Subject: Bench desiccator cabinet

Hello,

We supply storage ware to testing laboratories. Their staff want an upright, see-through desiccator cabinet that keeps weighed samples and reference materials dry over silica gel, at room pressure. We expect to sell 3,000 a year. Two other sizes should follow, and we do not want to buy a full set of tools again for them.

Closed, with everything that sticks out, it must fit a space 350 mm wide, 450 mm deep and 580 mm high. Without gel or samples it may weigh 8.5 kg. It needs four shelves, each able to take a sample box 220 x 280 mm and 80 mm high. A shelf carries up to 8 kg, spread evenly, and the cabinet 25 kg in all. Shelf heights should change in steps of 20 mm or less. A loaded shelf must draw out at least 140 mm and stay there without being held.

Humidity should fall below 20% within two hours of shutting the door. The cabinet must take our 1 kg pack of loose silica gel (1.4 litres). It must also carry our stock thermo-hygrometer, 52 x 39 x 15 mm and 30 g, readable with the door shut and removable by hand to change its cell. The door should open at least 120 degrees with a pull of no more than 25 N, and seal when pushed to, with nothing to fasten.

It will see -10 to +60 °C between cold stores and delivery vans. The shelves, whatever they rest on, and whatever holds the gel must come out without tools for washing in water and mild detergent.

We aim for a works cost of €140. Our works moulds plastics and assembles light metal. The presses take nothing over 600 mm long or 80 mm deep, and nobody there welds aluminium.

Regards,
Product manager, laboratory storage

# The design

## What the samples and the bench ask for

I size for 100 N a shelf and 300 N in all, above the 8 kg and 25 kg asked. The hard case is a loaded shelf drawn out, because its weight moves towards the front feet.

Drying is a small task if the door seals. About 50 L of air at half humidity holds some 0.5 g of water, while 360 g of gel takes up roughly a tenth of its mass. Leaks matter more than the amount of gel.

## A shell that can change size

| Choice | Option | Result |
|---|---|---|
| Shell | Bonded 6 mm acrylic box | The shell alone weighs 6.5 kg. Shelves, tray, supports and fittings add 2.2 kg, which passes 8.5 kg. |
| | Bonded 3 mm acrylic box | Its front edge gives a door seal only 3 mm to land on. |
| | Moulded shell | Deeper than the 80 mm the presses take, and new tools for each size. |
| | **Tube frame, moulded corners, 3 mm panes** | 5.1 kg. A new size needs new cut lengths. |
| Door closing | Latch | The user has to fasten it. |
| | **Magnetic strip** | Pulls in by itself, but allows only a very soft seal. |
| Shelf | Cut 5 mm acrylic | Sags 2 mm, but weighs 485 g and needs added stops. |
| | **Moulded, ribbed polycarbonate** | Sags 3 mm, weighs about 340 g, stops included. |

The body is 304 mm wide, 520 mm high and 375 mm deep with its door. Each frame member is a 20 mm square aluminium tube with 1.5 mm walls. One or two channels, 6 mm wide and 10 mm deep, run along it. Two extrusion dies cover every member. A cabinet uses 5.7 m, or 17 km a year, which justifies the dies.

Without welding, the joints are glass-filled polyamide corners with 25 mm legs. Crush ribs measure 17.08 mm across in a 17 mm bore, so they centre the tube while adhesive sealant holds and seals it. A bore over 17.08 mm would leave them loose, so its tolerance must be agreed with the extruder. One body corner, turned as needed, serves all eight places. That saves moulds and serves the cost aim.

## Panes that grow more than their frame

Over 40 K a 476 mm acrylic edge outgrows aluminium by 476 x 47e-6 x 40 = 0.9 mm, or 0.45 mm at each end. Each pane has 1 mm of room per edge beyond its seal, enough for the -20 to +70 °C I design for, and sits 8 mm deep in the channel. The seal is a U section with two ribs a side, each squeezed by 0.4 mm. Its four strips are welded into an endless frame, so no corner is left open.

## Closing 1.6 m of seal without a latch

Matched magnetic strips on the handle side pull with 25 N, 294 mm from the hinge pin. That is 7.35 N·m. The gasket is 1.62 m long at a mean lever of 155 mm, so it may push back with no more than 7.35 / (1.62 x 0.155) = 29 N/m.

I therefore use a bent lip of soft EPDM, 0.8 mm thick. It stands 4.5 mm free in a 3 mm gap, so it bends by 1.5 mm. I estimate its push at 4 N at the handle, which leaves about 21 N to open the door.

The two 1.5 mm strips set the gap on the handle side. On the hinge side, jig-drilled holes for closed rivet nuts set it. The nuts also give M3 screws a full thread in a thin wall and let no air through. The butt hinges open to 186 degrees.

## Shelves that come half out

Feet under the body's front corners would stand only 13 mm ahead of the centre of a shelf drawn 160 mm, and 147 mm behind its front edge. 100 N at that edge gives 14.7 N·m, against at most 78 N x 166 mm = 13 N·m from the cabinet, so an otherwise empty cabinet would tip. Drawing a full top shelf takes up to 40 N x 0.39 m = 16 N·m, which could lift the rear feet as well.

The feet therefore sit under two aluminium flat bars, 20 x 6 mm, which run below the sides and bring the front feet 65 mm further forward, past the door. Spacers of the same bar raise the body, so the door swings over the bars with 6 mm to spare. With the door at 90 degrees, one shelf drawn and no gel, the body holds the cabinet down with 67 N x 236 mm = 15.8 N·m, and the door takes off 13 N x 107 mm = 1.4 N·m. That leaves 14.4 N·m against 100 N x 82 mm = 8.2 N·m at the drawn shelf's edge. An even load lies 78 mm behind the feet and adds 7.8 N·m, so 22 N·m meets a pull of 40 N x 0.50 m = 20 N·m at the highest level.

Drawn fully, a shelf would have its centre 82 mm ahead of the feet, and the same pull would tip the cabinet. Half travel is the right stop.

With three loaded shelves out, a front foot carries up to 155 N. It stands 55 mm ahead of the body, so it bends its bar with 8,500 N·mm, or 71 MPa, under half the alloy's yield.

Each shelf runs in two C-section rails. Teeth under the shelf meet noses on the rails at 160 mm, and raised tails at the rear catch under the rails' upper lips if it starts to tip. Lifted at the front, the shelf comes right out.

Each rail hangs on two slotted uprights 250 mm apart, with 26 levels at 17.4 mm. Plain lugs carry the load and snap hooks only keep the rail on. A drawn shelf puts 103 x 278 / 250 / 2 = 57 N on each front lug. With three loaded shelves out, a front upright carries 172 N.

The uprights hang from their upper screws, so the load pulls them straight. In the upper side member this gives 172 x 31 x 281 / 312 = 4,800 N·mm, or 7.5 MPa.

The shelf deck is 3 mm with ten cross ribs 5 mm high. 100 N over 252 mm gives 3,150 N·mm and about 7 MPa. A plain 3 mm deck would sag 12 mm.

## Gel below, hygrometer in view

The tray holds about 1.8 L. Its walls slope by 10 degrees, so its base stays under 237 x 287 mm, drops between the channel lips and rests on the floor pane. Each shelf has 36 holes of 10 mm to let vapour down to the gel. A full-size box covers most of them, and then the gap between shelf and door must serve. The hygrometer sits in a clip under the door's top bar, facing out, and slides out sideways.

## Pieces, materials and processes

| Pieces | Material | Process and what it asks |
|---|---|---|
| Frame members | Aluminium 6063-T6 | Extrude, saw, mitre the lips, drill in a jig; even walls |
| Foot bars, foot spacers | Aluminium 6063-T6 | Saw from stock 20 x 6 mm flat bar; round the bars' corners |
| Corners, uprights, rails | PA6-GF30 | Injection mould; cored sections, draft except on sealing faces |
| Panes | Acrylic | Laser-cut from sheet; flat rectangles |
| Shelves | PC | Injection mould; cross ribs thinner than the deck |
| Glazing seals | TPE | Extrude, mitre, hot-plate weld; one constant section |
| Door gasket | EPDM | Compression mould as one ring |
| Tray | PBT-GF30 | Injection mould; sloped walls |
| Holder | Acetal | Injection mould; no undercut along the pull |
| Handle | C10C steel | Bend 10 mm rod, tap M4, coat |

Bought: hinges, screws, rivet nuts, feet, magnetic strips, hygrometer and a 360 g gel bag.

## Building it without sliding a seal

1. Weld the seals and stretch them over the panes.
2. Fit rivet nuts, handle, holder and corners to the loose members.
3. Push the door's members squarely onto its pane; add gasket, strip and hygrometer.
4. Build both sides flat and screw on the uprights.
5. Join back, floor, roof and cross members, press on the sides, and let the sealant set in a jig.
6. Bond the foot spacers and foot bars under the sides. Add feet, counter strip, rails, tray and shelves, then hang the door.

## Check against the brief

| Target | Verdict |
|---|---|
| 350 x 450 x 580 mm | Met: 310 x 417 x 537 mm with hinges, handle and feet |
| 8.5 kg empty | About 8.2 kg (8.5 kg with 360 g of gel) by volume, without sealant or thickness tolerances; to be weighed, and the foot spacers hollowed if it is over |
| 8 kg a shelf, 25 kg in all | Sized for 10 and 30 kg; the drawn shelf, at an estimated 15 MPa, is to be tested |
| Box 220 x 280 x 80 mm on four shelves | Met: 245 mm between rail lips, 320 mm deep, 96 mm high less about 3 mm of sag |
| Steps of 20 mm or less | Met: 17.4 mm |
| Draw 140 mm and stay | Met for an even load: 160 mm; tipping with the door open is to be tested |
| Below 20% in two hours | To be tested |
| 1.4 L of gel | Met: about 1.8 L |
| Hygrometer readable, removable by hand | Met: its display faces out through the pane, and it slides out by 36 mm at an estimated 4.5 N |
| Door 120 degrees, 25 N, self-sealing | 186 degrees met; 21 N and the seal to be tested |
| -10 to +60 °C | Panes have room; adhesive, gasket and magnets to be tested |
| Removal without tools, washing | Met for shelves and tray, which lift out; the rails unsnap, but their hooks' pull and repeated strain are to be worked out and tested |
| Presses, no welding | Met: longest moulding 520 mm of 600 mm, none over 80 mm deep |
| Tools shared with other sizes | Met for frame dies and corners; shelves, rails, uprights, gasket and tray depend on size |
| €140 | Not costed: tools, pieces and labour must be priced before release; served by two dies, one body corner and one rail for all places |

These weak spots stay open. The first two rest on sums, so the cabinet must pass a tipping test with the door open before release:

- Two drawn shelves with 10 kg at each front edge can tip an otherwise empty cabinet: 200 N x 82 mm = 16.4 N·m, against 14 N·m. The foot bars must therefore grow by 25 mm, to give 200 N x 57 mm = 11.4 N·m against 16 N·m. That makes the cabinet 442 mm deep, within the 450 mm allowed, and stresses the bars to about 97 MPa, still well under yield. The instructions ask for one loaded shelf out at a time.
- A full shelf takes an estimated 30 to 40 N to draw, since it slides without rollers. At the highest level of an otherwise empty cabinet, the forward feet withstand 40 N with only a tenth to spare. The longer bars raise the 22 N·m to 27 N·m.
- The seal depends on a very soft lip and an accurate gap. If the lip pushes back with over 29 N/m, it must be thinner.
- Alcohol and solvents craze the acrylic. The buyer must say if staff wipe with them; the panes would then need another plastic.
- The bonded frame does not let a broken pane be changed. Whether that will do is still to be asked; if not, the corners need screws.

design.py (build123d, millimetres) builds the pieces and their assembly, and ends with product, the parts list, where each made piece names the folder of its shop programs. Its other words: bodies: what moves as one, the first standing still; joins: how the copies of a body hold; joints: a tree, each at 0 in the pose drawn; after: joints that move first; holds_by: the pair that keeps a setting, or hand, or load; loose: taken away before the rest moves; stops: copies that meet at the end of a range; order: each copy with the way it comes from, and how far; show: about six seconds of the product at work; set: formed after fitting; bends: pressed aside as the other moves; carries: the load of its use; yearly: how many are made in a year; spec: the ratings, loads, sizes and flows of such a product; turn: leaves its place by turning.

FILE: design.py
"""Upright acrylic desiccator cabinet: an aluminium frame bonded on moulded corners, a magnetic door, four shelves and a gel tray."""
from functools import cache
from math import atan, degrees, radians, tan

from build123d import *


WIDTH, DEPTH, HEIGHT = 304, 375, 520
DRAFT = 0.5

# Frame profile: a square tube with one or two glazing channels, each flush with an outer face
TUBE, LIP, EDGE_R = 20, 10, 0.5
WALL, CHANNEL = 1.5, 6
BORE = TUBE - 2 * WALL
GLAZING = CHANNEL + 2 * WALL
DOOR_GAP = 3
SPAN_X, SPAN_Y, SPAN_Z = WIDTH - 2 * TUBE, DEPTH - DOOR_GAP - 3 * TUBE, HEIGHT - 2 * TUBE

# Corners
RECESS, RECESS_DEPTH, CORNER_R = 13, 2, 14
LEG, LEG_LENGTH, LEG_BORE, CORE_FLOOR = 16.4, 25, 12.8, 2.5
RIB_ROOT, RIB_TIP, RIB_PITCH, RIB_LEAD, PRESS = 1.6, 1, 9, 2, 0.08  # crush ribs
FOOT_D, FOOT_H = 12, 5
BAR_T, BAR_R, BAR_REACH = 6, 3, 65  # flat bars under the sides, and how far they reach ahead of the body

# Panes and seals
PANE, PANE_ROOM = 3, 1  # thickness, and room for heat at each edge
SEAL_H = LIP + 1
SEAL_WALL, SEAL_LEAD, SEAL_RIB_W, SEAL_RIBS_AT, SEAL_SQUEEZE = 1, 0.8, 1.4, (6, 9), 0.4
GASKET_W = 7
GASKET_FOOT, GASKET_T, GASKET_ROOT, GASKET_TIP, GASKET_BEND = 1.4, 0.8, 2, 5.5, 1.5  # the gasket's section
MAGNET_W, MAGNET_T = 12, DOOR_GAP / 2

# Door fittings
HINGE_PITCH, HINGE_L, LEAF_W, LEAF_T, KNUCKLE, KNUCKLES, HINGE_PIN = 284, 50, 18, 2, 6, 5, 2.5
HINGE_SCREW_PITCH, HINGE_THREAD, CLEARANCE_3, COUNTERSINK = 34, 3, 3.4, 6.72
NUT_D, NUT_L, NUT_HEAD, NUT_BULGE, NUT_THREAD = 5, 11.5, 6, 7, (3, 10)  # closed blind rivet nuts as set
HANDLE_PITCH, HANDLE_D, HANDLE_REACH, HANDLE_R = 96, 10, 23, 11
HANDLE_THREAD, HANDLE_TAP, TAP_DRILL, TAP_DRILL_DEPTH, CLEARANCE_4, ACCESS = 4, 8, 3.3, 10.5, 4.5, 7.5
METER_W, METER_H, METER_T, METER_X, METER_DROP = 52, 39, 15, 87, 47
BEZEL, BEZEL_AT, LCD, KEY, KEY_AT, BEZEL_T = (42, 26), (-5, 4), (33, 18), (9, 15), (20, 4), 1.5
COVER, COVER_Z, LOUVRE_Z, LOUVRE_PITCH, CASE_SCREW_Z, CASE_SCREW_PITCH = (42, 15), 9, -3, 2.5, -14, 44
HOLDER_W, HOLDER_T, HOLDER_LIP, HOLDER_GRIP = 20, 1.6, 2, 0.5
FLANGE_L, FLANGE_W, FLANGE_T, HOLDER_SCREW_PITCH, PILOT, HOLDER_PLAY = 38, 10, 2, 30, 2.3, 0.4
PIP_R = 4  # a dome in the holder's back

# Shelving
UPRIGHT_PITCH, UPRIGHT_W, UPRIGHT_T, UPRIGHT_R = 250, 18, 7, 1
WEB, UPRIGHT_WALL, SLOT_WALL, UPRIGHT_ROOM = 2, 2.7, 1.6, 1.5  # the uprights' walls, and room to grow at each end
UPRIGHT_L = SPAN_Z - 2 * UPRIGHT_ROOM
TAB_L, TAB_SCREW = 10, 4.5  # how far the end tabs and their screws reach over the side members
SLOTS, SLOT_PITCH, SLOT_W, SLOT_H, SLOT_RISE = 26, 17.4, 10, 4, 2.5
SLOT_AT = [SLOT_RISE + ((SLOTS - 1) / 2 - n) * SLOT_PITCH for n in range(SLOTS)]  # from the top down, above the cabinet's middle
SEAM_SLOT, SEAM_W, SEAM_DEPTH = 21, 0.8, 0.3
PEG, PEG_END, PEG_PLAY = 4, 5, 0.3
RAIL_L, RAIL_H, RAIL_T, RAIL_LEDGE, RAIL_BACK, GROOVE = 324, 10, 7.5, 8.5, 2, 5
LUG_W, LUG_H, LUG_L, LUG_LEAD = 9.6, 3.7, 9, 0.8
HOOK_L, HOOK_ROOT, HOOK_TIP, HOOK_BARB, HOOK_PLAY = 9.6, 1.2, 0.8, 0.5, 0.1
SHELF_D, DECK, SHELF_RIB, LONG_RIB, SHELF_RIB_H, TONGUE, SHELF_PLAY = 320, 3, 2.5, 3.5, 5, 12, 0.6
SHELF_W = SPAN_X - 2 * (WEB + RAIL_BACK + SHELF_PLAY)
SHELF_LEAD, RUNNER_W, RUNNER_H, TAIL_L = (3, 12), 2, 0.4, 10  # the rear corners' lead-in, the runners under the tongues and the tails on them
SHELF_LIFT = GROOVE - DECK - RUNNER_H
SHELF_OUT, NOSE_L, NOSE_REACH, TOOTH_L, TOOTH_W, TOOTH_H = 160, 8, 13, 10, 4.5, 1.2  # the shelves' stop at half travel
VENT, VENT_X, VENT_ROWS, VENT_PITCH = 10, (-93, -28, 28, 93), 9, 35
SHELF_SLOTS = (6, 12, 18, 24)  # counted from the top
TRAY_W, TRAY_D, TRAY_H, TRAY_T, TRAY_R, TRAY_RIM, TRAY_SLOPE = 247, 297, 30, 2.4, 12, 4, 10
BAG_W, BAG_D, BAG_H, BAG_AT = 175, 125, 27, (24, -63)

# Places in the cabinet
SIDE = WIDTH / 2
DOOR_FRONT, BACK = -DEPTH / 2, DEPTH / 2
DOOR_BACK = DOOR_FRONT + TUBE
FRONT = DOOR_BACK + DOOR_GAP
BOTTOM = FOOT_H + 2 * BAR_T
TOP, MID_Z, MID_Y = BOTTOM + HEIGHT, BOTTOM + HEIGHT / 2, (FRONT + BACK) / 2
FLOOR = BOTTOM + (GLAZING + PANE) / 2
HINGE_X, HINGE_Y = SIDE + KNUCKLE / 2, FRONT - DOOR_GAP / 2
HINGE_SCREW_Y = (TUBE + DOOR_GAP) / 2
HINGE_SCREW_Z = [h * HINGE_PITCH / 2 + s * HINGE_SCREW_PITCH / 2 for h in (-1, 1) for s in (-1, 1)]
DOOR_SWING = 180 + 2 * degrees(atan((KNUCKLE / 2 - LEAF_T) / LEAF_W))
HANDLE_X = TUBE / 2 - SIDE
MAGNET_X = GASKET_W + MAGNET_W / 2 - SIDE
HOLDER_IN = (TUBE + GLAZING) / 2
HOLDER_AT = Vector(METER_X, DOOR_FRONT + HOLDER_IN, TOP - TUBE)
METER_AT = HOLDER_AT + (0, 0, -METER_DROP)
UPRIGHT_X = SPAN_X / 2 - WEB
UPRIGHT_Y = [MID_Y + u * UPRIGHT_PITCH / 2 for u in (-1, 1)]
TAB_Z = SPAN_Z / 2 + TAB_SCREW
RAIL_Z = [MID_Z + SLOT_AT[n - 1] - (SLOT_H - LUG_H) / 2 for n in SHELF_SLOTS]
SHELF_Z = [z - GROOVE / 2 + RUNNER_H for z in RAIL_Z]
SHELF_Y = BACK - GLAZING - SHELF_D / 2  # home against the rear posts' lips
TOOTH_Y = MID_Y - RAIL_L / 2 + NOSE_L + SHELF_OUT - SHELF_Y

# Holes in the profiles: (mouth, direction, diameter, and a countersink's diameter)
POST_HOLES = [((z, TUBE / 2, 0), (0, 0, 1), NUT_D, NUT_HEAD) for z in HINGE_SCREW_Z]
STILE_HOLES = [((z, 0, TUBE / 2), (0, 1, 0), NUT_D, NUT_HEAD) for z in HINGE_SCREW_Z]
HANDLE_HOLES = [((s * HANDLE_PITCH / 2, TUBE / 2, z), (0, 0, way), d)
                for s in (-1, 1) for z, way, d in ((0, 1, CLEARANCE_4), (TUBE, -1, ACCESS))]
HOLDER_HOLES = [((METER_X + s * HOLDER_SCREW_PITCH / 2, TUBE, HOLDER_IN), (0, -1, 0), PILOT) for s in (-1, 1)]
TAB_HOLES = [((u * UPRIGHT_PITCH / 2, TUBE, TUBE - TAB_SCREW), (0, -1, 0), PILOT) for u in (-1, 1)]

X, Y, Z = Vector(1, 0, 0), Vector(0, 1, 0), Vector(0, 0, 1)
ON_FLOOR = (Align.CENTER, Align.CENTER, Align.MIN)
HANGING = (Align.CENTER, Align.CENTER, Align.MAX)


@cache
def profile_section(channels):
    """The outer edge is the origin; the first channel opens along u, the second along v."""
    with BuildSketch() as section:
        Rectangle(TUBE, TUBE, align=Align.MIN)
        with Locations((TUBE, 0), (TUBE, WALL + CHANNEL)):
            Rectangle(LIP, WALL, align=Align.MIN)
        if channels == 2:
            with Locations((0, TUBE), (WALL + CHANNEL, TUBE)):
                Rectangle(WALL, LIP, align=Align.MIN)
        with Locations((WALL, WALL)):
            Rectangle(BORE, BORE, align=Align.MIN, mode=Mode.SUBTRACT)
        fillet(section.vertices(), EDGE_R)
    return section.sketch


def make_profile(length, channels, holes=()):
    """A frame member along x: the tube is cut square, and its lips are mitred."""
    with BuildPart() as member:
        with BuildSketch(Plane.YZ):
            add(profile_section(channels))
        extrude(amount=length / 2, both=True)
        for plane in (Plane.XY, Plane.XZ)[:channels]:
            with BuildSketch(plane):
                Polygon((length / 2, TUBE), (length / 2, TUBE + LIP), (length / 2 - LIP, TUBE + LIP), align=None)
                mirror(about=Plane.YZ)
            extrude(amount=TUBE, both=True, mode=Mode.SUBTRACT)
        for mouth, way, d, *sink in holes:
            with Locations(Plane(mouth, z_dir=-Vector(way))):
                if sink:
                    CounterSinkHole(d / 2, sink[0] / 2, WALL, counter_sink_angle=90)
                else:
                    Hole(d / 2, WALL)
    return member.part


def make_front_post():
    return make_profile(SPAN_Z, 1)


def make_hinge_post():
    return make_profile(SPAN_Z, 1, POST_HOLES)


def make_rear_post():
    return make_profile(SPAN_Z, 2)


def make_front_member():
    return make_profile(SPAN_X, 1)


def make_rear_member():
    return make_profile(SPAN_X, 2)


def make_side_member():
    return make_profile(SPAN_Y, 2, TAB_HOLES)


def make_handle_stile():
    return make_profile(SPAN_Z, 1, HANDLE_HOLES)


def make_hinge_stile():
    return make_profile(SPAN_Z, 1, STILE_HOLES)


def make_door_head():
    return make_profile(SPAN_X, 1, HOLDER_HOLES)


@cache
def corner_leg():
    """A hollow leg on z = 0. Two crush ribs a side centre it in the tube, and adhesive between them carries the load"""
    with BuildPart() as leg:
        for z, width, across in ((0, RIB_ROOT, BORE + PRESS), (LEG_LENGTH - RIB_LEAD, RIB_TIP, BORE + PRESS), (LEG_LENGTH, RIB_TIP, LEG - 1)):
            with BuildSketch(Plane.XY.offset(z)):
                Rectangle(width, across)
        ribs = loft(ruled=True, mode=Mode.PRIVATE)
        with PolarLocations(RIB_PITCH / 2, 4):
            add(ribs)
        with BuildSketch():
            Rectangle(LEG, LEG)
        extrude(amount=LEG_LENGTH, taper=DRAFT)
        with BuildSketch(Plane.XY.offset(LEG_LENGTH)):
            Rectangle(LEG_BORE, LEG_BORE)
        extrude(amount=-LEG_LENGTH, taper=DRAFT, mode=Mode.SUBTRACT)
    return leg.part


def make_corner(legs, recesses, rounded=False):
    """A cube about the origin; its outer faces look along -x, -y and -z. The faces along y meet the gasket, and have no draft."""
    with BuildPart() as corner:
        Box(TUBE, TUBE, TUBE)
        plain = [f for f in corner.faces() if f.normal_at() in (-X, -Z) and f.normal_at() not in recesses]
        if plain:
            draft(plain, Plane(-Y * TUBE / 2, z_dir=Y), DRAFT)
        for way in legs:
            with Locations(Plane(way * TUBE / 2, z_dir=way)):
                add(corner_leg())
        with BuildSketch(Plane.XY.offset(TUBE / 2)):  # the upright leg's core goes on into the cube
            side = LEG_BORE - 2 * LEG_LENGTH * tan(radians(DRAFT))
            Rectangle(side, side)
        extrude(amount=CORE_FLOOR + RECESS_DEPTH * (-Z in recesses) - TUBE, taper=DRAFT, mode=Mode.SUBTRACT)
        if rounded:
            for inset in (CORE_FLOOR + 1, 0):
                fillet(corner.edges().sort_by_distance((inset - TUBE / 2, 0, inset - TUBE / 2))[0], CORNER_R - inset)
        for way in recesses:
            with BuildSketch(Plane(way * TUBE / 2, z_dir=way)):
                RectangleRounded(RECESS, RECESS, 1)
            extrude(amount=-RECESS_DEPTH, taper=4 * DRAFT, mode=Mode.SUBTRACT)
    return corner.part


def make_body_corner():
    return make_corner([X, Y, Z], [-X, -Z])


def make_square_door_corner():
    return make_corner([X, Z], [-X])


def make_round_door_corner():
    return make_corner([X, Z], [], rounded=True)


def make_pane(span_u, span_v):
    with BuildPart() as pane:
        with BuildSketch():
            Rectangle(span_u - 2 * (SEAL_WALL + PANE_ROOM), span_v - 2 * (SEAL_WALL + PANE_ROOM))
        extrude(amount=PANE / 2, both=True)
    return pane.part


def make_side_pane():
    return make_pane(SPAN_Y, SPAN_Z)


def make_end_pane():
    return make_pane(SPAN_X, SPAN_Z)


def make_deck_pane():
    return make_pane(SPAN_X, SPAN_Y)


def seal_section():
    """A U that lines the channel and stands a little proud of it, drawn free. The pane squeezes it by a fifth at two ribs a side."""
    mouth = CHANNEL - 2 * SEAL_WALL
    with BuildSketch() as section:
        Rectangle(SEAL_H, CHANNEL, align=(Align.MIN, Align.CENTER))
        chamfer(section.vertices().group_by(Axis.X)[0], SEAL_LEAD)  # the heel leads it into the channel
        with Locations((SEAL_WALL, 0)):
            Rectangle(SEAL_H, mouth, align=(Align.MIN, Align.CENTER), mode=Mode.SUBTRACT)
        fillet(section.vertices(), 0.4)
        with Locations(*[(x, 0) for x in SEAL_RIBS_AT]), GridLocations(0, mouth, 1, 2):
            Ellipse(SEAL_RIB_W / 2, (mouth - PANE) / 2 + SEAL_SQUEEZE)
        with Locations((SEAL_WALL, 0)):  # a cushion that centres the pane, and yields as it grows with heat
            Ellipse(PANE_ROOM, SEAL_RIB_W / 2)
    return section.sketch


def make_seal(length):
    with BuildPart() as seal:
        with BuildSketch(Plane.YZ):
            add(seal_section())
        extrude(amount=length / 2, both=True)
        for s in (-1, 1):
            split(bisect_by=Plane((s * length / 2, 0, 0), z_dir=(-s, -1, 0)))
    return seal.part


def make_upright_seal():
    return make_seal(SPAN_Z)


def make_cross_seal():
    return make_seal(SPAN_X)


def make_side_seal():
    return make_seal(SPAN_Y)


def make_door_gasket():
    """An endless V seal of 40 Shore A, drawn free. Its lip bends by a third of its height, with about 4 N at the handle."""
    foot, t, crest = GASKET_FOOT, GASKET_T, DOOR_GAP + GASKET_BEND
    with BuildPart() as gasket:
        with BuildSketch(mode=Mode.PRIVATE) as outline:
            RectangleRounded(WIDTH, HEIGHT, CORNER_R)
        with BuildSketch(Plane.XZ):
            with Locations((-SIDE, 0)):
                Polygon((0, 0), (GASKET_W, 0), (GASKET_W, foot), (GASKET_ROOT, foot), (GASKET_ROOT, foot + t / 3),
                        (GASKET_TIP, crest - t), (GASKET_TIP - t / 2, crest), (0, foot), align=None)
        sweep(path=outline.sketch.face().outer_wire())
    return gasket.part


def make_upright():
    """A slotted bar with x up and its face on z = 0, cored from behind. It hangs on its upper tab, so that the load pulls it straight."""
    pane_z = SIDE - UPRIGHT_X - (GLAZING + PANE) / 2
    lip_z = SIDE - UPRIGHT_X - GLAZING
    with BuildPart() as upright:
        with BuildSketch():
            RectangleRounded(SPAN_Z + 2 * TAB_L, UPRIGHT_W, WEB)
        extrude(amount=WEB)
        fillet(upright.edges().group_by(Axis.Z)[0], UPRIGHT_R)
        with BuildSketch(Plane.XY.offset(WEB)):
            Rectangle(UPRIGHT_L, UPRIGHT_W)
        extrude(amount=UPRIGHT_T - WEB, taper=DRAFT)
        with BuildSketch(Plane.XY.offset(UPRIGHT_T)) as pockets:
            Rectangle(UPRIGHT_L - 2 * SLOT_WALL, UPRIGHT_W - 2 * UPRIGHT_WALL)
            with Locations(*[(x, 0) for x in SLOT_AT]):
                Rectangle(SLOT_H + 2 * SLOT_WALL, UPRIGHT_W, mode=Mode.SUBTRACT)
            fillet(pockets.vertices(), 1)
        extrude(amount=WEB - UPRIGHT_T, taper=2 * DRAFT, mode=Mode.SUBTRACT)
        with BuildSketch():
            with Locations(*[(x, 0) for x in SLOT_AT]):
                Rectangle(SLOT_H, SLOT_W)
        extrude(amount=UPRIGHT_T, taper=-DRAFT, mode=Mode.SUBTRACT)
        with BuildSketch():
            with Locations((TAB_Z, 0)):
                Circle(CLEARANCE_3 / 2)
            with Locations((-TAB_Z, 0)):
                SlotCenterToCenter(2 * UPRIGHT_ROOM, CLEARANCE_3)
        extrude(amount=WEB, mode=Mode.SUBTRACT)
        with BuildSketch(Plane.YZ.offset(SLOT_AT[SEAM_SLOT - 1])):
            Rectangle(UPRIGHT_W, UPRIGHT_T, align=(Align.CENTER, Align.MIN))
            with Locations((0, SEAM_DEPTH)):
                Rectangle(UPRIGHT_W - 2 * SEAM_DEPTH, UPRIGHT_T, align=(Align.CENTER, Align.MIN), mode=Mode.SUBTRACT)
        extrude(amount=SEAM_W / 2, both=True, mode=Mode.SUBTRACT)
        for x, top in ((SLOT_RISE, pane_z), (PEG_END - UPRIGHT_L / 2, lip_z), (UPRIGHT_L / 2 - PEG_END, lip_z)):
            with Locations((x, 0, WEB)):
                Cone(PEG / 2, PEG / 2 - 0.2, top - PEG_PLAY - WEB, align=ON_FLOOR)
    return upright.part


def make_rail():
    """A C section along x with y up. Two lugs fill the uprights' slots and bear the load, down or up; two hooks snap behind the uprights."""
    flange, crown = (RAIL_H - GROOVE) / 2, RAIL_H / 2 * tan(radians(DRAFT))
    hook, barb = (UPRIGHT_PITCH - UPRIGHT_W) / 2 - HOOK_PLAY, HOOK_BARB + HOOK_PLAY
    with BuildPart() as rail:
        with BuildSketch(Plane.YZ):
            Polygon((0, 0), (RAIL_H / 2, crown), (RAIL_H / 2, RAIL_BACK), (-RAIL_H / 2, RAIL_BACK), (-RAIL_H / 2, crown), align=None)
        extrude(amount=RAIL_L / 2, both=True)
        fillet(rail.edges().filter_by(Axis.Z), flange / 2)
        for side, reach in ((1, RAIL_T), (-1, NOSE_REACH)):
            with BuildSketch(Plane.XY.offset(RAIL_BACK)):
                with Locations((0, side * (RAIL_H - flange) / 2)):
                    SlotOverall(RAIL_L, flange)
            extrude(amount=reach - RAIL_BACK, taper=DRAFT)
        with BuildSketch(Plane.XY.offset(NOSE_REACH)):  # the ledge keeps a nose at each end, so that it fits either side
            Rectangle(RAIL_L - 2 * NOSE_L, 2 * RAIL_H)
        extrude(amount=RAIL_LEDGE - NOSE_REACH, taper=DRAFT, mode=Mode.SUBTRACT)
        for s in (-1, 1):  # a lead-in for the shelf's edge rib
            split(bisect_by=Plane((s * RAIL_L / 2, 0, RAIL_LEDGE), z_dir=(-s, 0, -1)))
        with BuildSketch(Plane.XZ):
            with Locations((hook, 0)):
                Polygon((-2 * HOOK_ROOT, RAIL_BACK / 2), (-HOOK_ROOT, -HOOK_ROOT / 3), (-HOOK_TIP, -UPRIGHT_T), (-HOOK_TIP, -HOOK_L), (-HOOK_TIP / 4, -HOOK_L),
                        (barb, -UPRIGHT_T - barb), (0, -UPRIGHT_T), (0, -HOOK_ROOT / 3), (HOOK_ROOT, RAIL_BACK / 2), align=None)
            mirror(about=Plane.YZ)
        extrude(amount=LUG_H / 2, both=True)
        with Locations((0, 0, RAIL_BACK / 2)), GridLocations(UPRIGHT_PITCH, 0, 2, 1):
            Box(LUG_W, LUG_H, LUG_L + RAIL_BACK / 2, align=HANGING)
        chamfer([e for e in rail.edges() if abs(e.center().Z + LUG_L) < 0.01], LUG_LEAD)
    return rail.part


def make_shelf():
    """A vented deck on z = 0 with ribs below; it slides on runners under its side edges. 10 kg stresses it to 7 MPa, and bends it by 3 mm.
    Two teeth ride in over the rails' noses, and stop it half drawn; two raised tails keep it from tipping. Lifted at the front, it comes right out."""
    ribbed = SHELF_W - 2 * TONGUE
    bay = (ribbed - 3 * LONG_RIB) / 2
    with BuildPart() as shelf:
        with BuildSketch() as deck:
            Rectangle(SHELF_W, SHELF_D)
            chamfer(deck.vertices().group_by(Axis.Y)[-1], *SHELF_LEAD, reference=deck.edges().sort_by(Axis.Y)[-1])
            fillet(deck.vertices(), 1.5)
        extrude(amount=DECK, taper=2 * DRAFT)
        with BuildSketch():
            with GridLocations(SHELF_W - 1.5 * RUNNER_W, 0, 2, 1):
                SlotOverall(SHELF_D - 2 * SHELF_LEAD[1], RUNNER_W, rotation=90)
        extrude(amount=-RUNNER_H)
        with BuildSketch(Plane.YZ.offset((SHELF_W - RUNNER_W) / 2)):
            with Locations((SHELF_D / 2 - SHELF_LEAD[1] - TAIL_L / 2, DECK)):
                Trapezoid(TAIL_L, SHELF_LIFT - SHELF_PLAY, 20, align=(Align.CENTER, Align.MIN))
        mirror(extrude(amount=-2 * RUNNER_W), about=Plane.YZ)
        with BuildSketch(Plane.YZ):
            Polygon((TOOTH_Y, 0), (TOOTH_Y, -RUNNER_H - TOOTH_H), (TOOTH_Y + TOOTH_L / 4, -RUNNER_H - TOOTH_H), (TOOTH_Y + TOOTH_L, 0), align=None)
        extrude(amount=ribbed / 2 + TOOTH_W, both=True)
        with BuildSketch():
            RectangleRounded(ribbed, VENT_ROWS * VENT_PITCH + SHELF_RIB, 2)
        extrude(amount=-SHELF_RIB_H, taper=2 * DRAFT)
        with BuildSketch(Plane.XY.offset(-SHELF_RIB_H)):
            with GridLocations(bay + LONG_RIB, VENT_PITCH, 2, VENT_ROWS):
                RectangleRounded(bay, VENT_PITCH - SHELF_RIB, 1)
        extrude(amount=SHELF_RIB_H, taper=2 * DRAFT, mode=Mode.SUBTRACT)
        fillet(shelf.edges(Select.LAST).group_by(Axis.Z)[-1], 0.8)
        with BuildSketch():
            with GridLocations(0, VENT_PITCH, 1, VENT_ROWS), Locations(*[(x, 0) for x in VENT_X]):
                Circle(VENT / 2)
        extrude(amount=DECK, taper=2 * DRAFT, mode=Mode.SUBTRACT)
    return shelf.part


def make_tray():
    """It holds 1 kg of gel."""
    step = 1  # the rim's band stands out from the sloping wall
    with BuildPart() as tray:
        with BuildSketch(Plane.XY.offset(TRAY_H)):
            RectangleRounded(TRAY_W, TRAY_D, TRAY_R)
        extrude(amount=-TRAY_RIM, taper=2 * DRAFT)
        with BuildSketch(Plane.XY.offset(TRAY_H)):
            RectangleRounded(TRAY_W - step, TRAY_D - step, TRAY_R - step / 2)
        extrude(amount=-TRAY_H, taper=TRAY_SLOPE)
        fillet(tray.edges().group_by(Axis.Z)[0], 2 * TRAY_T)
        with BuildSketch(Plane.XY.offset(TRAY_H)):
            RectangleRounded(TRAY_W - step - 2 * TRAY_T, TRAY_D - step - 2 * TRAY_T, TRAY_R - step / 2 - TRAY_T)
        extrude(amount=TRAY_T - TRAY_H, taper=TRAY_SLOPE, mode=Mode.SUBTRACT)
        fillet(tray.faces().filter_by(Plane.XY).sort_by(Axis.Z)[1].edges(), TRAY_T)
    return tray.part


def make_handle():
    """A bow bent from rod, tapped M4 at the stock 96 mm centres."""
    with BuildPart() as handle:
        with BuildLine():
            FilletPolyline((-HANDLE_PITCH / 2, 0), (-HANDLE_PITCH / 2, HANDLE_REACH),
                           (HANDLE_PITCH / 2, HANDLE_REACH), (HANDLE_PITCH / 2, 0), radius=HANDLE_R)
        with BuildSketch(Plane.XZ):
            with Locations((-HANDLE_PITCH / 2, 0)):
                Circle(HANDLE_D / 2)
        sweep()
        with Locations(Plane.XZ), GridLocations(HANDLE_PITCH, 0, 2, 1):
            CounterBoreHole(TAP_DRILL / 2, HANDLE_THREAD / 2, HANDLE_TAP, TAP_DRILL_DEPTH)
    return handle.part


def make_holder():
    """A cranked strap under a screw flange; its C clip takes the hygrometer from the side, and a dome in its springy back presses it on the lips with 7 N."""
    t, back, bottom = HOLDER_T, METER_T + HOLDER_PLAY, -METER_H / 2 - METER_DROP
    top = bottom + METER_H + HOLDER_PLAY
    with BuildPart() as holder:
        with BuildSketch(Plane.YZ):
            with Locations((-t, bottom - t)):
                Rectangle(back + 2 * t, top - bottom + 2 * t, align=Align.MIN)
            Polygon((back + t, top + t), (t, -FLANGE_T / 2), (-t / 4, -FLANGE_T / 2), (back - t / 4, top + t), align=None)
            Polygon((0, bottom), (back, bottom), (back, top), (0, bottom + METER_H - HOLDER_GRIP), align=None, mode=Mode.SUBTRACT)
            with Locations((0, -METER_DROP)):
                Rectangle(3 * t, METER_H - 2 * HOLDER_LIP, mode=Mode.SUBTRACT)
        extrude(amount=HOLDER_W / 2, both=True, taper=DRAFT)
        with BuildSketch(Plane.XY.offset(-METER_DROP)):
            with Locations((0, back + t / 4)):
                Ellipse(PIP_R, t / 4 + HOLDER_PLAY + HOLDER_GRIP)
            split(bisect_by=Plane.YZ)
        revolve(axis=Axis((0, 0, -METER_DROP), Y))
        with BuildSketch(Plane.YZ):
            Rectangle(FLANGE_W, FLANGE_T, align=(Align.CENTER, Align.MAX))
        extrude(amount=FLANGE_L / 2, both=True, taper=DRAFT)
        with BuildSketch():
            with GridLocations(FLANGE_L, 0, 2, 1):
                SlotCenterToCenter(FLANGE_L - HOLDER_SCREW_PITCH, CLEARANCE_3)
        extrude(amount=-FLANGE_T, mode=Mode.SUBTRACT)
    return holder.part


def make_foot_bar():
    """It carries a front foot ahead of the door, which swings clear above it, and a rear foot."""
    with BuildPart() as bar:
        with BuildSketch():
            RectangleRounded(TUBE, SPAN_Y + 2 * TUBE + BAR_REACH, BAR_R)
        extrude(amount=BAR_T)
    return bar.part


def make_foot_spacer():
    """It raises the body above the foot bar, to give the door its room."""
    with BuildPart() as spacer:
        Box(TUBE, SPAN_Y + 2 * TUBE, BAR_T, align=ON_FLOOR)
    return spacer.part


# Bought parts

def make_hinge_leaf(side):
    """One half of a stock butt hinge: side 1 has three knuckles and the pin, side -1 has two."""
    pitch = HINGE_L / KNUCKLES
    with BuildPart() as leaf:
        with Locations(((LEAF_T - KNUCKLE) / 2, side * LEAF_W / 2, 0)):
            Box(LEAF_T, LEAF_W, HINGE_L)
        Cylinder(KNUCKLE / 2, HINGE_L)
        with Locations(*[(0, 0, n * pitch) for n in ((-1, 1) if side > 0 else (-2, 0, 2))]):
            Box(2 * KNUCKLE, KNUCKLE + 0.4, pitch + 0.1, mode=Mode.SUBTRACT)
        if side > 0:
            Cylinder(HINGE_PIN / 2, HINGE_L)
        else:
            Hole(HINGE_PIN / 2 + 0.03)
        with Locations(Plane.YZ.offset(LEAF_T - KNUCKLE / 2)), Locations((side * HINGE_SCREW_Y, 0)):
            with GridLocations(0, HINGE_SCREW_PITCH, 1, 2):
                CounterSinkHole(CLEARANCE_3 / 2, COUNTERSINK / 2, counter_sink_angle=90)
    return leaf.part


def make_screw(d, length, head):
    """head: the outline of the head as (radius, z), from the shank to the axis."""
    with BuildPart() as screw:
        with BuildSketch(Plane.XZ):
            Polygon((0, -length), (d / 2 - 0.5, -length), (d / 2, 1 - length), *head, align=None)
        revolve()
        with BuildSketch(Plane.XY.offset(head[-1][1])):
            RegularPolygon(0.38 * d, 6, major_radius=False)
        extrude(amount=-0.4 * d, mode=Mode.SUBTRACT)
    return screw.part


def make_hinge_screw():  # ISO 10642
    return make_screw(HINGE_THREAD, 10, [(HINGE_THREAD / 2, (HINGE_THREAD - COUNTERSINK) / 2), (COUNTERSINK / 2, 0), (0, 0)])


def make_tapping_screw():
    return make_screw(2.9, 6.5, [(1.45, 0), (2.75, 0), (2.75, 1.4), (1.8, 2.4), (0, 2.4)])


def make_handle_screw():  # ISO 4762
    return make_screw(4, 8, [(2, 0), (3.5, 0), (3.5, 3.6), (3.1, 4), (0, 4)])


def make_rivet_nut():
    """Its head lies flush on z = 0, and its shank is upset behind the tube's wall. Jig-drilled holes place it, and so set the door's gap."""
    r, (start, end) = NUT_D / 2, NUT_THREAD
    with BuildPart() as nut:
        with BuildSketch(Plane.XZ):
            Polygon((0, -NUT_L), (r, -NUT_L), (r, -start), (NUT_BULGE / 2, -start + 0.5), (NUT_BULGE / 2, -WALL), (r, -WALL),
                    (r, r - NUT_HEAD / 2), (NUT_HEAD / 2, 0), (0, 0), align=None)
        revolve()
        CounterBoreHole(HINGE_THREAD / 2, r - 0.5, start, end)
    return nut.part


def make_foot():
    with BuildPart() as foot:
        Cone(FOOT_D / 2 - 1, FOOT_D / 2, FOOT_H, align=HANGING)
    return foot.part


def make_magnet_strip():
    """A matched pair of opposite poles, on the door and on the post: they hold the door shut, and set the gap that the gasket seals."""
    with BuildPart() as strip:
        Box(MAGNET_W, MAGNET_T, SPAN_Z)
    return strip.part


def make_hygrometer():
    """The case, with its front on y = 0; it has a seam, and vents, a cell cover and two screws in its back."""
    with BuildPart() as case:
        Box(METER_W, METER_T, METER_H, align=(Align.CENTER, Align.MIN, Align.CENTER))
        fillet(case.edges().filter_by(Axis.Y), 1.5)
        with BuildSketch(Plane.XZ.offset(-METER_T / 3)):
            Rectangle(METER_W + 1, METER_H + 1)
            RectangleRounded(METER_W - 0.6, METER_H - 0.6, 1.2, mode=Mode.SUBTRACT)
        extrude(amount=0.4, mode=Mode.SUBTRACT)
        with BuildSketch(Plane.XZ.offset(-METER_T)):
            with Locations((0, COVER_Z)):
                Rectangle(*COVER)
            offset(amount=-0.5, mode=Mode.SUBTRACT)
            with Locations((0, LOUVRE_Z)), GridLocations(CASE_SCREW_PITCH, LOUVRE_PITCH, 2, 3):
                Rectangle(4, 1)
            with Locations((0, CASE_SCREW_Z)), GridLocations(CASE_SCREW_PITCH, 0, 2, 1):
                Circle(1.5)
        extrude(amount=1, mode=Mode.SUBTRACT)
    return case.part


def make_hygrometer_display():
    """The bezel round the LCD, and the key beside it."""
    with BuildPart() as display:
        with BuildSketch(Plane.XZ):
            with Locations(BEZEL_AT):
                RectangleRounded(*BEZEL, 1)
            with Locations(KEY_AT):
                RectangleRounded(*KEY, 1)
        extrude(amount=BEZEL_T)
        with BuildSketch(Plane.XZ.offset(BEZEL_T)):
            with Locations(BEZEL_AT):
                Rectangle(*LCD)
        extrude(amount=-1, mode=Mode.SUBTRACT)
    return display.part


def make_gel_bag():
    with BuildPart() as bag:
        Box(BAG_W, BAG_D, BAG_H, align=ON_FLOOR)
        fillet(bag.edges(), 0.45 * BAG_H)
    return bag.part


def place(at, y, z):
    """Puts a piece at a point, with its y and z along the given directions."""
    return Plane(at, x_dir=y.cross(z), z_dir=z).location


def corner_place(sx, sy, sz):
    """The corner at side sx, end sy and level sz: legs inward, recesses in the side and level faces."""
    at = (sx * (SIDE - TUBE / 2), MID_Y + sy * (SPAN_Y + TUBE) / 2, MID_Z + sz * (HEIGHT - TUBE) / 2)
    return place(at, -sy * Y, -sz * Z if sx * sy * sz < 0 else -sx * X)


def door_corner_place(sx, sz):
    return Plane((sx * (SIDE - TUBE / 2), DOOR_FRONT + TUBE / 2, MID_Z + sz * (HEIGHT - TUBE) / 2), x_dir=-sx * X, z_dir=-sz * Z).location


def seal_places(panes, way, span):
    """Two seals for each pane, at the edges that lie span apart along its own x or y."""
    return [pane * place(s * way * span / 2, -s * way, Z) for pane in panes for s in (-1, 1)]


if __name__ == "__main__":
    both, levels = (-1, 1), ((BOTTOM, 1), (TOP, -1))
    side_panes = [place((s * (SIDE - GLAZING / 2), MID_Y, MID_Z), Z, X) for s in both]
    end_panes = [place((0, y, MID_Z), Z, -Y) for y in (BACK - GLAZING / 2, DOOR_FRONT + GLAZING / 2)]
    deck_panes = [Pos(0, MID_Y, z + up * GLAZING / 2) for z, up in levels]
    hinges = [Pos(HINGE_X, HINGE_Y, MID_Z + s * HINGE_PITCH / 2) for s in both]

    front_member, rear_member, side_member, rear_post = make_front_member(), make_rear_member(), make_side_member(), make_rear_post()
    body_corner, square_corner, round_corner = make_body_corner(), make_square_door_corner(), make_round_door_corner()
    side_pane, end_pane, deck_pane = make_side_pane(), make_end_pane(), make_deck_pane()
    upright_seal, cross_seal, side_seal = make_upright_seal(), make_cross_seal(), make_side_seal()
    upright, rail, shelf, foot, magnet = make_upright(), make_rail(), make_shelf(), make_foot(), make_magnet_strip()
    foot_bar, foot_spacer = make_foot_bar(), make_foot_spacer()
    fixed_leaf, door_leaf = make_hinge_leaf(1), make_hinge_leaf(-1)
    rivet_nut, hinge_screw, handle_screw, tapping_screw = make_rivet_nut(), make_hinge_screw(), make_handle_screw(), make_tapping_screw()

    assembly = Compound(children=[
        *[place((0, FRONT, z), Y, up * Z) * front_member for z, up in levels],  # Front member
        *[place((0, BACK, z), -Y, up * Z) * rear_member for z, up in levels],  # Rear member
        *[place((s * SIDE, MID_Y, z), -s * X, up * Z) * side_member for z, up in levels for s in both],  # Side member
        place((-SIDE, FRONT, MID_Z), Y, X) * make_front_post(),  # Front post-1
        place((SIDE, FRONT, MID_Z), Y, -X) * make_hinge_post(),  # Hinge post-1
        *[place((s * SIDE, BACK, MID_Z), -Y, -s * X) * rear_post for s in both],  # Rear post
        *[corner_place(sx, sy, sz) * body_corner for sz in both for sy in both for sx in both],  # Body corner
        *[at * side_pane for at in side_panes],  # Side pane
        *[at * end_pane for at in end_panes],  # End pane
        *[at * deck_pane for at in deck_panes],  # Deck pane
        *[at * upright_seal for at in seal_places(side_panes, X, SPAN_Y) + seal_places(end_panes, X, SPAN_X)],  # Upright seal
        *[at * cross_seal for at in seal_places(end_panes, Y, SPAN_Z) + seal_places(deck_panes, Y, SPAN_Y)],  # Cross seal
        *[at * side_seal for at in seal_places(side_panes, Y, SPAN_Z) + seal_places(deck_panes, X, SPAN_X)],  # Side seal
        *[Pos(s * (SIDE - TUBE / 2), MID_Y, FOOT_H + BAR_T) * foot_spacer for s in both],  # Foot spacer
        *[Pos(s * (SIDE - TUBE / 2), MID_Y - BAR_REACH / 2, FOOT_H) * foot_bar for s in both],  # Foot bar
        *[Pos(sx * (SIDE - TUBE / 2), y, FOOT_H) * foot for y in (FRONT - BAR_REACH + TUBE / 2, BACK - TUBE / 2) for sx in both],  # Foot
        Pos(MAGNET_X, FRONT - MAGNET_T / 2, MID_Z) * magnet,  # Counter magnet strip-1
        Pos(MAGNET_X, DOOR_BACK + MAGNET_T / 2, MID_Z) * magnet,  # Magnet strip-1
        *[place((s * UPRIGHT_X, y, MID_Z), -s * Y, s * X) * upright for s in both for y in UPRIGHT_Y],  # Upright
        *[place((s * UPRIGHT_X, y, MID_Z + e * TAB_Z), Z, -s * X) * tapping_screw for s in both for y in UPRIGHT_Y for e in both],  # Upright screw
        *[place((s * UPRIGHT_X, MID_Y, z), Z, -s * X) * rail for s in both for z in RAIL_Z],  # Rail
        *[Pos(0, SHELF_Y, z) * shelf for z in SHELF_Z],  # Shelf
        Pos(0, MID_Y, FLOOR) * make_tray(),  # Tray-1
        Pos(*BAG_AT, FLOOR + TRAY_T) * make_gel_bag(),  # Gel bag-1
        place((0, DOOR_FRONT, BOTTOM), Z, Y) * front_member,  # Front member-3
        place((0, DOOR_FRONT, TOP), -Z, Y) * make_door_head(),  # Door head-1
        place((-SIDE, DOOR_FRONT, MID_Z), X, Y) * make_handle_stile(),  # Handle stile-1
        place((SIDE, DOOR_FRONT, MID_Z), -X, Y) * make_hinge_stile(),  # Hinge stile-1
        *[door_corner_place(-1, sz) * round_corner for sz in both],  # Round door corner
        *[door_corner_place(1, sz) * square_corner for sz in both],  # Square door corner
        place((0, DOOR_BACK, MID_Z), Z, Y) * make_door_gasket(),  # Door gasket-1
        place((HANDLE_X, DOOR_FRONT, MID_Z), -Y, X) * make_handle(),  # Handle-1
        *[place((HANDLE_X, DOOR_FRONT + WALL, MID_Z + s * HANDLE_PITCH / 2), Z, Y) * handle_screw for s in both],  # Handle screw
        *[place((SIDE, HINGE_Y + s * HINGE_SCREW_Y, MID_Z + z), Z, X) * rivet_nut for s in both for z in HINGE_SCREW_Z],  # Rivet nut
        *[at * fixed_leaf for at in hinges],  # Hinge fixed leaf
        *[at * door_leaf for at in hinges],  # Hinge door leaf
        *[place((SIDE + LEAF_T, HINGE_Y + s * HINGE_SCREW_Y, MID_Z + z), Z, X) * hinge_screw for s in both for z in HINGE_SCREW_Z],  # Hinge screw
        Pos(HOLDER_AT) * make_holder(),  # Holder-1
        *[place(HOLDER_AT + (s * HOLDER_SCREW_PITCH / 2, 0, -FLANGE_T), Y, -Z) * tapping_screw for s in both],  # Holder screw
        Pos(METER_AT) * make_hygrometer(),  # Hygrometer-1
        Pos(METER_AT) * make_hygrometer_display(),  # Hygrometer display-1
    ])


def copies(name, *numbers):
    return [f"{name}-{n}" for n in numbers]


def made(material, finish, *names, **more):
    return {name: {"folder": name.lower().replace(" ", "_"), "material": material, "finish": finish, **more} for name in names}


def put(names, way, travel=40):
    return {"put": names.split(", ") if isinstance(names, str) else names, "from": way, "travel": travel}


def glaze(pane, seals, ways):
    """A pane with its seal: the four strips are hot-plate welded into an endless frame and stretched over it, but are listed one by one"""
    return {"group": pane, "steps": [{"put": [pane]}, *[put(seal, way, 15) for seal, way in zip(seals, ways)]]}


def fitted(member, *steps):
    """A frame member with what is fitted to it while it is loose."""
    return {"group": member, "steps": [{"put": [member]}, *steps]}


def side_frame(n, front, inward):
    """The left (1) or right (2) side, built flat: its members are pushed square onto the pane's edges, and the uprights screwed on."""
    return [*[fitted(f"Side member-{n + 2 * top}", put(f"Body corner-{n + 4 * top}", -Y), put(f"Body corner-{n + 4 * top + 2}", Y)) for top in (0, 1)],
            {"group": f"side {n}", "steps": [
                {"put": [f"@Side pane-{n}"]}, put(front, -Y), put(f"Rear post-{n}", Y), put(f"@Side member-{n}", -Z), put(f"@Side member-{n + 2}", Z),
                put(copies("Upright", 2 * n - 1, 2 * n), inward), put(copies("Upright screw", *range(4 * n - 3, 4 * n + 1)), inward)]}]


def act(name, joint, start, end, grip, at, by, curve):
    return {"act": name, "joint": joint, "from": start, "to": end, "grip": grip, "at": at, "hold": "Front post-1",
            "by": by, "curve": curve, "source": "worked"}


POSTS = ["Front post-1", "Hinge post-1", "Rear post-1", "Rear post-2"]
LEGS = [(f"Body corner-{4 * level + 2 * end + side + 1}", member) for level in (0, 1) for end in (0, 1) for side in (0, 1)
        for member in (POSTS[2 * end + side], f"Side member-{2 * level + side + 1}", f"{('Front', 'Rear')[end]} member-{level + 1}")]
LEGS += [(f"{shape} door corner-{n}", member) for shape, stile in (("Round", "Handle stile-1"), ("Square", "Hinge stile-1"))
         for n, bar in ((1, "Front member-3"), (2, "Door head-1")) for member in (stile, bar)]
DOOR_FRAME = ["Front member-3", "Door head-1", "Handle stile-1", "Hinge stile-1", *copies("Round door corner", 1, 2), *copies("Square door corner", 1, 2)]
FRONT_FRAME = [*POSTS[:2], *copies("Front member", 1, 2), *copies("Body corner", 1, 2, 5, 6)]
SEALS = {**{f"Side pane-{n}": (copies("Upright seal", 2 * n - 1, 2 * n) + copies("Side seal", 2 * n - 1, 2 * n), (-Y, Y, -Z, Z)) for n in (1, 2)},
         **{f"End pane-{n}": (copies("Upright seal", 2 * n + 3, 2 * n + 4) + copies("Cross seal", 2 * n - 1, 2 * n), (-X, X, -Z, Z)) for n in (1, 2)},
         **{f"Deck pane-{n}": (copies("Side seal", 2 * n + 3, 2 * n + 4) + copies("Cross seal", 2 * n + 3, 2 * n + 4), (-X, X, -Y, Y)) for n in (1, 2)}}
MAGNETS = ["Magnet strip-1", "Counter magnet strip-1"]
METER = ["Hygrometer-1", "Hygrometer display-1"]
DOOR_OPEN = {"door": 110}
HANDLE_AT = (HANDLE_X, DOOR_FRONT - HANDLE_REACH, MID_Z)
SHELF_EDGE = (0, SHELF_Y - SHELF_D / 2, SHELF_Z[2] + DECK / 2)
TRAY_EDGE = (-90, MID_Y - TRAY_D / 2, FLOOR + TRAY_H - TRAY_RIM / 2)  # on the rim, beside the bag
SHELF_TILT = degrees(atan(SHELF_LIFT / (RAIL_L + TUBE)))
METER_OUT = (METER_W + HOLDER_W) / 2
CATCH = [MAGNETS, "Door gasket-1"]
DOOR_PULL, DOOR_DRAG = [[0, 21], [0.2, 10], [0.6, 4], [2, 0.8]], [[10, 0.1], [110, 0.1]]  # magnets less gasket; hinge friction
RUNNERS = [["Shelf-3", "Rail-3"], ["Shelf-3", "Rail-7"]]
HINGE = "stainless butt hinge 50 x 36"
STRIP = {"material": "bonded ferrite", "finish": "#33292b plastic", "grams": 32}
HYGROMETER = "digital thermo-hygrometer 52 x 39 x 15, with its LR44 cell"

product = {
    "name": "Acrylic desiccator cabinet",
    "yearly": 3000,
    "pieces": {
        **made("aluminium 6063-T6", "aluminium", "Front post", "Hinge post", "Rear post", "Front member", "Rear member",
               "Side member", "Handle stile", "Hinge stile", "Door head", "Foot bar", "Foot spacer"),
        **made("PA6-GF30", "black plastic", "Body corner", "Square door corner", "Round door corner", "Upright", "Rail"),
        **made("acrylic", "clear", "Side pane", "End pane", "Deck pane"),
        **made("PC", "clear", "Shelf"),
        **made("TPE", "#9aa3ad plastic", "Upright seal", "Cross seal", "Side seal"),
        **made("rubber EPDM", "black rubber", "Door gasket"),
        **made("PBT-GF30", "white plastic", "Tray"),
        **made("acetal (POM)", "white plastic", "Holder", flexible=True),
        **made("cold-heading steel C10C", "black paint", "Handle"),
        "Hinge fixed leaf": {"bought": HINGE, "material": "stainless steel 304", "finish": "stainless steel"},
        "Hinge door leaf": {"bought": HINGE, "material": "stainless steel 304", "finish": "stainless steel"},
        "Hinge screw": {"bought": "ISO10642 M3x10", "material": "stainless steel 304", "finish": "stainless steel"},
        "Rivet nut": {"bought": "blind rivet nut M3, closed end, small countersunk head", "material": "cold-heading steel C10C", "finish": "zinc steel", "set": True,
                      "threads": [{"male": False, "d": HINGE_THREAD, "pitch": 0.5, "from": -Z * NUT_THREAD[0], "to": -Z * NUT_THREAD[1]}]},
        "Holder screw": {"bought": "TAPPING 2.9x6.5"},
        "Upright screw": {"bought": "TAPPING 2.9x6.5"},
        "Handle screw": {"bought": "ISO4762 M4x8"},
        "Foot": {"bought": "FOOT 12x5"},
        "Magnet strip": {"bought": "self-adhesive ferrite magnet strip 12 x 1.5 x 480, polarity A of a matched pair, pull 25 N", **STRIP},
        "Counter magnet strip": {"bought": "self-adhesive ferrite magnet strip 12 x 1.5 x 480, polarity B of a matched pair, pull 25 N", **STRIP},
        "Hygrometer": {"bought": HYGROMETER, "material": "ABS", "finish": "white plastic", "grams": 28},
        "Hygrometer display": {"bought": HYGROMETER, "material": "ABS", "finish": "dark grey plastic", "inside": "#a3a59f plastic", "grams": 2},
        "Gel bag": {"bought": "vapour-permeable bag of orange silica gel, 360 g", "finish": "#ee8a4a plastic", "grams": 360},
    },
    "bodies": {
        "frame": ["Front member-1"],
        "door": [*DOOR_FRAME, "End pane-2", *SEALS["End pane-2"][0], "Door gasket-1", "Magnet strip-1", "Handle-1", "Holder-1",
                 *copies("Rivet nut", 1, 2, 3, 4), *copies("Hinge screw", 1, 2, 3, 4),
                 *[f"{name}-{n}" for name in ("Hinge door leaf", "Handle screw", "Holder screw") for n in (1, 2)]],
        "hygrometer": METER,
        **{f"shelf {n}": [f"Shelf-{n}"] for n in (1, 2, 3, 4)},
        "tray": ["Tray-1", "Gel bag-1"],
    },
    "joins": [
        # The ribs only centre the legs; adhesive sealant holds them, and sets in a jig that keeps the frame square and flat
        # The same sealant shuts the shoulders and the lips' mitres, which have no joins of their own
        *[[*pair, how] for pair in LEGS for how in ("press", "glue")],
        *[[a, b, "weld"] for seals, _ in SEALS.values() for a in seals[:2] for b in seals[2:]],
        *[[f"Rivet nut-{n}", "Hinge stile-1" if n < 5 else "Hinge post-1", "crimp"] for n in range(1, 9)],
        # Thread sealant locks these screws and shuts their holes; the hinges' and the uprights' screws have it too
        *[[f"Handle screw-{n}", "Handle stile-1", "glue"] for n in (1, 2)],
        *[[f"Foot spacer-{n}", name, "glue"] for n in (1, 2)
          for name in (f"Side member-{n}", f"Body corner-{n}", f"Body corner-{n + 2}", f"Foot bar-{n}")],
        *[[f"Foot-{n + end}", f"Foot bar-{n}", "glue"] for n in (1, 2) for end in (0, 2)],
        ["Counter magnet strip-1", "Front post-1", "glue"], ["Magnet strip-1", "Handle stile-1", "glue"],
        *[["Door gasket-1", name, "glue"] for name in DOOR_FRAME],
        *[[f"Rail-{4 * side + n}", f"Upright-{2 * side + u}", "snap"] for side in (0, 1) for n in (1, 2, 3, 4) for u in (1, 2)],
        ["Gel bag-1", "Tray-1", "rests"],
        [*METER, "glue"],  # case and display are one bought unit
    ],
    "joints": [
        {"name": "door", "type": "hinge", "on": "frame", "moves": "door", "at": [HINGE_X, HINGE_Y, MID_Z], "axis": Z,
         "range": [0, DOOR_SWING], "holds_by": MAGNETS},
        # Lifted over its stop, a shelf comes right out; only the draw is a joint
        *[{"name": f"shelf {n}", "type": "slide", "on": "frame", "moves": f"shelf {n}", "at": [0, SHELF_Y, z], "axis": -Y,
           "range": [0, SHELF_OUT], "after": DOOR_OPEN} for n, z in enumerate(SHELF_Z, 1)],
        # The tray is lifted over the sill, and then drawn out forward; only the lift is a joint
        {"name": "tray", "type": "slide", "on": "frame", "moves": "tray", "at": [0, MID_Y, FLOOR], "axis": Z,
         "range": [0, TUBE], "loose": True, "after": DOOR_OPEN},
        {"name": "hygrometer", "type": "slide", "on": "door", "moves": "hygrometer", "at": METER_AT, "axis": -X,
         "range": [0, METER_OUT], "loose": True, "holds_by": ["Holder-1", "Hygrometer-1"], "after": DOOR_OPEN},
    ],
    "stops": [
        {"joint": "door", "at": 0, "between": MAGNETS},
        {"joint": "door", "at": DOOR_SWING, "between": ["Hinge door leaf-1", "Hinge fixed leaf-1"]},
        *[{"joint": f"shelf {n}", "at": 0, "between": [f"Shelf-{n}", "Rear post-1"]} for n in (1, 2, 3, 4)],
        *[{"joint": f"shelf {n}", "at": SHELF_OUT, "between": [f"Shelf-{n}", f"Rail-{n}"]} for n in (1, 2, 3, 4)],
    ],
    "bends": [["Door gasket-1", name] for name in FRONT_FRAME],
    "order": [
        *[glaze(pane, *seals) for pane, seals in SEALS.items()],
        fitted("Hinge stile-1", put(copies("Rivet nut", 1, 2, 3, 4), X)), fitted("Hinge post-1", put(copies("Rivet nut", 5, 6, 7, 8), X)),
        fitted("Handle stile-1", put("Handle-1", -Y), put(copies("Handle screw", 1, 2), Y)),
        fitted("Front member-3", put("Round door corner-1", -X), put("Square door corner-1", X)),
        fitted("Door head-1", put("Round door corner-2", -X), put("Square door corner-2", X), put("Holder-1", -Z), put(copies("Holder screw", 1, 2), -Z, 10)),
        {"group": "door", "steps": [
            {"put": ["@End pane-2"]}, put("@Handle stile-1", -X), put("@Hinge stile-1", X), put("@Front member-3", -Z), put("@Door head-1", Z, 100),
            put("Door gasket-1", Y), put("Magnet strip-1", Y), put(METER, -X)]},
        *side_frame(1, "Front post-1", X), *side_frame(2, "@Hinge post-1", -X),
        {"group": "middle", "steps": [
            {"put": ["@End pane-1"]}, put("Rear member-1", -Z), put("Rear member-2", Z),
            put("@Deck pane-1", -Y), put("@Deck pane-2", -Y), put(copies("Front member", 1, 2), -Y)]},
        {"group": "tray", "steps": [{"put": ["Tray-1"]}, put("Gel bag-1", Z)]},
        {"put": ["@middle"]}, put("@side 1", -X), put("@side 2", X),
        put(copies("Foot spacer", 1, 2), -Z), put(copies("Foot bar", 1, 2), -Z),
        put(copies("Foot", 1, 2, 3, 4), -Z),
        put("Counter magnet strip-1", -Y),
        *[{"put": copies("Rail", *four), "path": [way * TUBE, -Y * DEPTH]} for four, way in (((1, 2, 3, 4), X), ((5, 6, 7, 8), -X))],
        {"put": ["@tray"], "path": [Z * TUBE, -Y * DEPTH]},
        *[{"put": [f"Shelf-{n}"], "turn": {"at": [0, SHELF_Y + SHELF_D / 2, z], "axis": -X, "angle": SHELF_TILT},
           "path": [-Y * (SHELF_OUT - NOSE_L), Z * 0.8 * SHELF_PLAY, -Y * SHELF_D]} for n, z in enumerate(SHELF_Z, 1)],
        put("@door", -Y),
        *[put([f"Hinge fixed leaf-{n}", f"Hinge door leaf-{n}"], X) for n in (1, 2)],
        put(copies("Hinge screw", *range(1, 9)), X),
    ],
    "show": [{"move": {"door": 120}, "seconds": 1.8}, {"move": {"shelf 3": 150}, "seconds": 1.2},
             {"move": {"shelf 3": 0}, "seconds": 1.2}, {"move": {"door": 0}, "seconds": 1.8}],
    "carries": [{"on": [f"Shelf-{n}"], "newtons": 100} for n in (1, 2, 3)],  # 10 kg a shelf, 30 kg in all
    "spec": {
        "size": [310, None, 537], "grams": 8500,
        "range_c": [-20, 70], "celsius": [-20, 70], "meets": ["water"],
        "acts": [
            act("open the door", "door", 0, 110, "Handle-1", HANDLE_AT, CATCH, DOOR_PULL + DOOR_DRAG),
            act("draw a shelf", "shelf 3", 0, SHELF_OUT, "Shelf-3", SHELF_EDGE, RUNNERS, [[0, 1.5], [5, 1.1], [SHELF_OUT - 1, 1.1], [SHELF_OUT, 3]]),
            act("push the shelf home", "shelf 3", SHELF_OUT, 0, "Shelf-3", SHELF_EDGE, RUNNERS, [[SHELF_OUT, 1.5], [1, 1.1], [0, 3]]),
            act("lift the tray over the sill", "tray", 0, TUBE, "Tray-1", TRAY_EDGE, [], [[0, 7], [TUBE, 7]]),
            act("slide the hygrometer out", "hygrometer", 0, METER_OUT, "Hygrometer-1", METER_AT + (-METER_W / 2 + 4, METER_T / 2, 0),
                [["Holder-1", "Hygrometer-1"]], [[0, 4.5], [METER_W / 2 - PIP_R, 4], [METER_W / 2 + PIP_R, 0.5], [METER_OUT, 0]]),
            act("shut the door", "door", 110, 0, "Handle-1", HANDLE_AT, CATCH, DOOR_DRAG[::-1] + [[angle, -pull] for angle, pull in DOOR_PULL[::-1]]),
        ],
    },
}
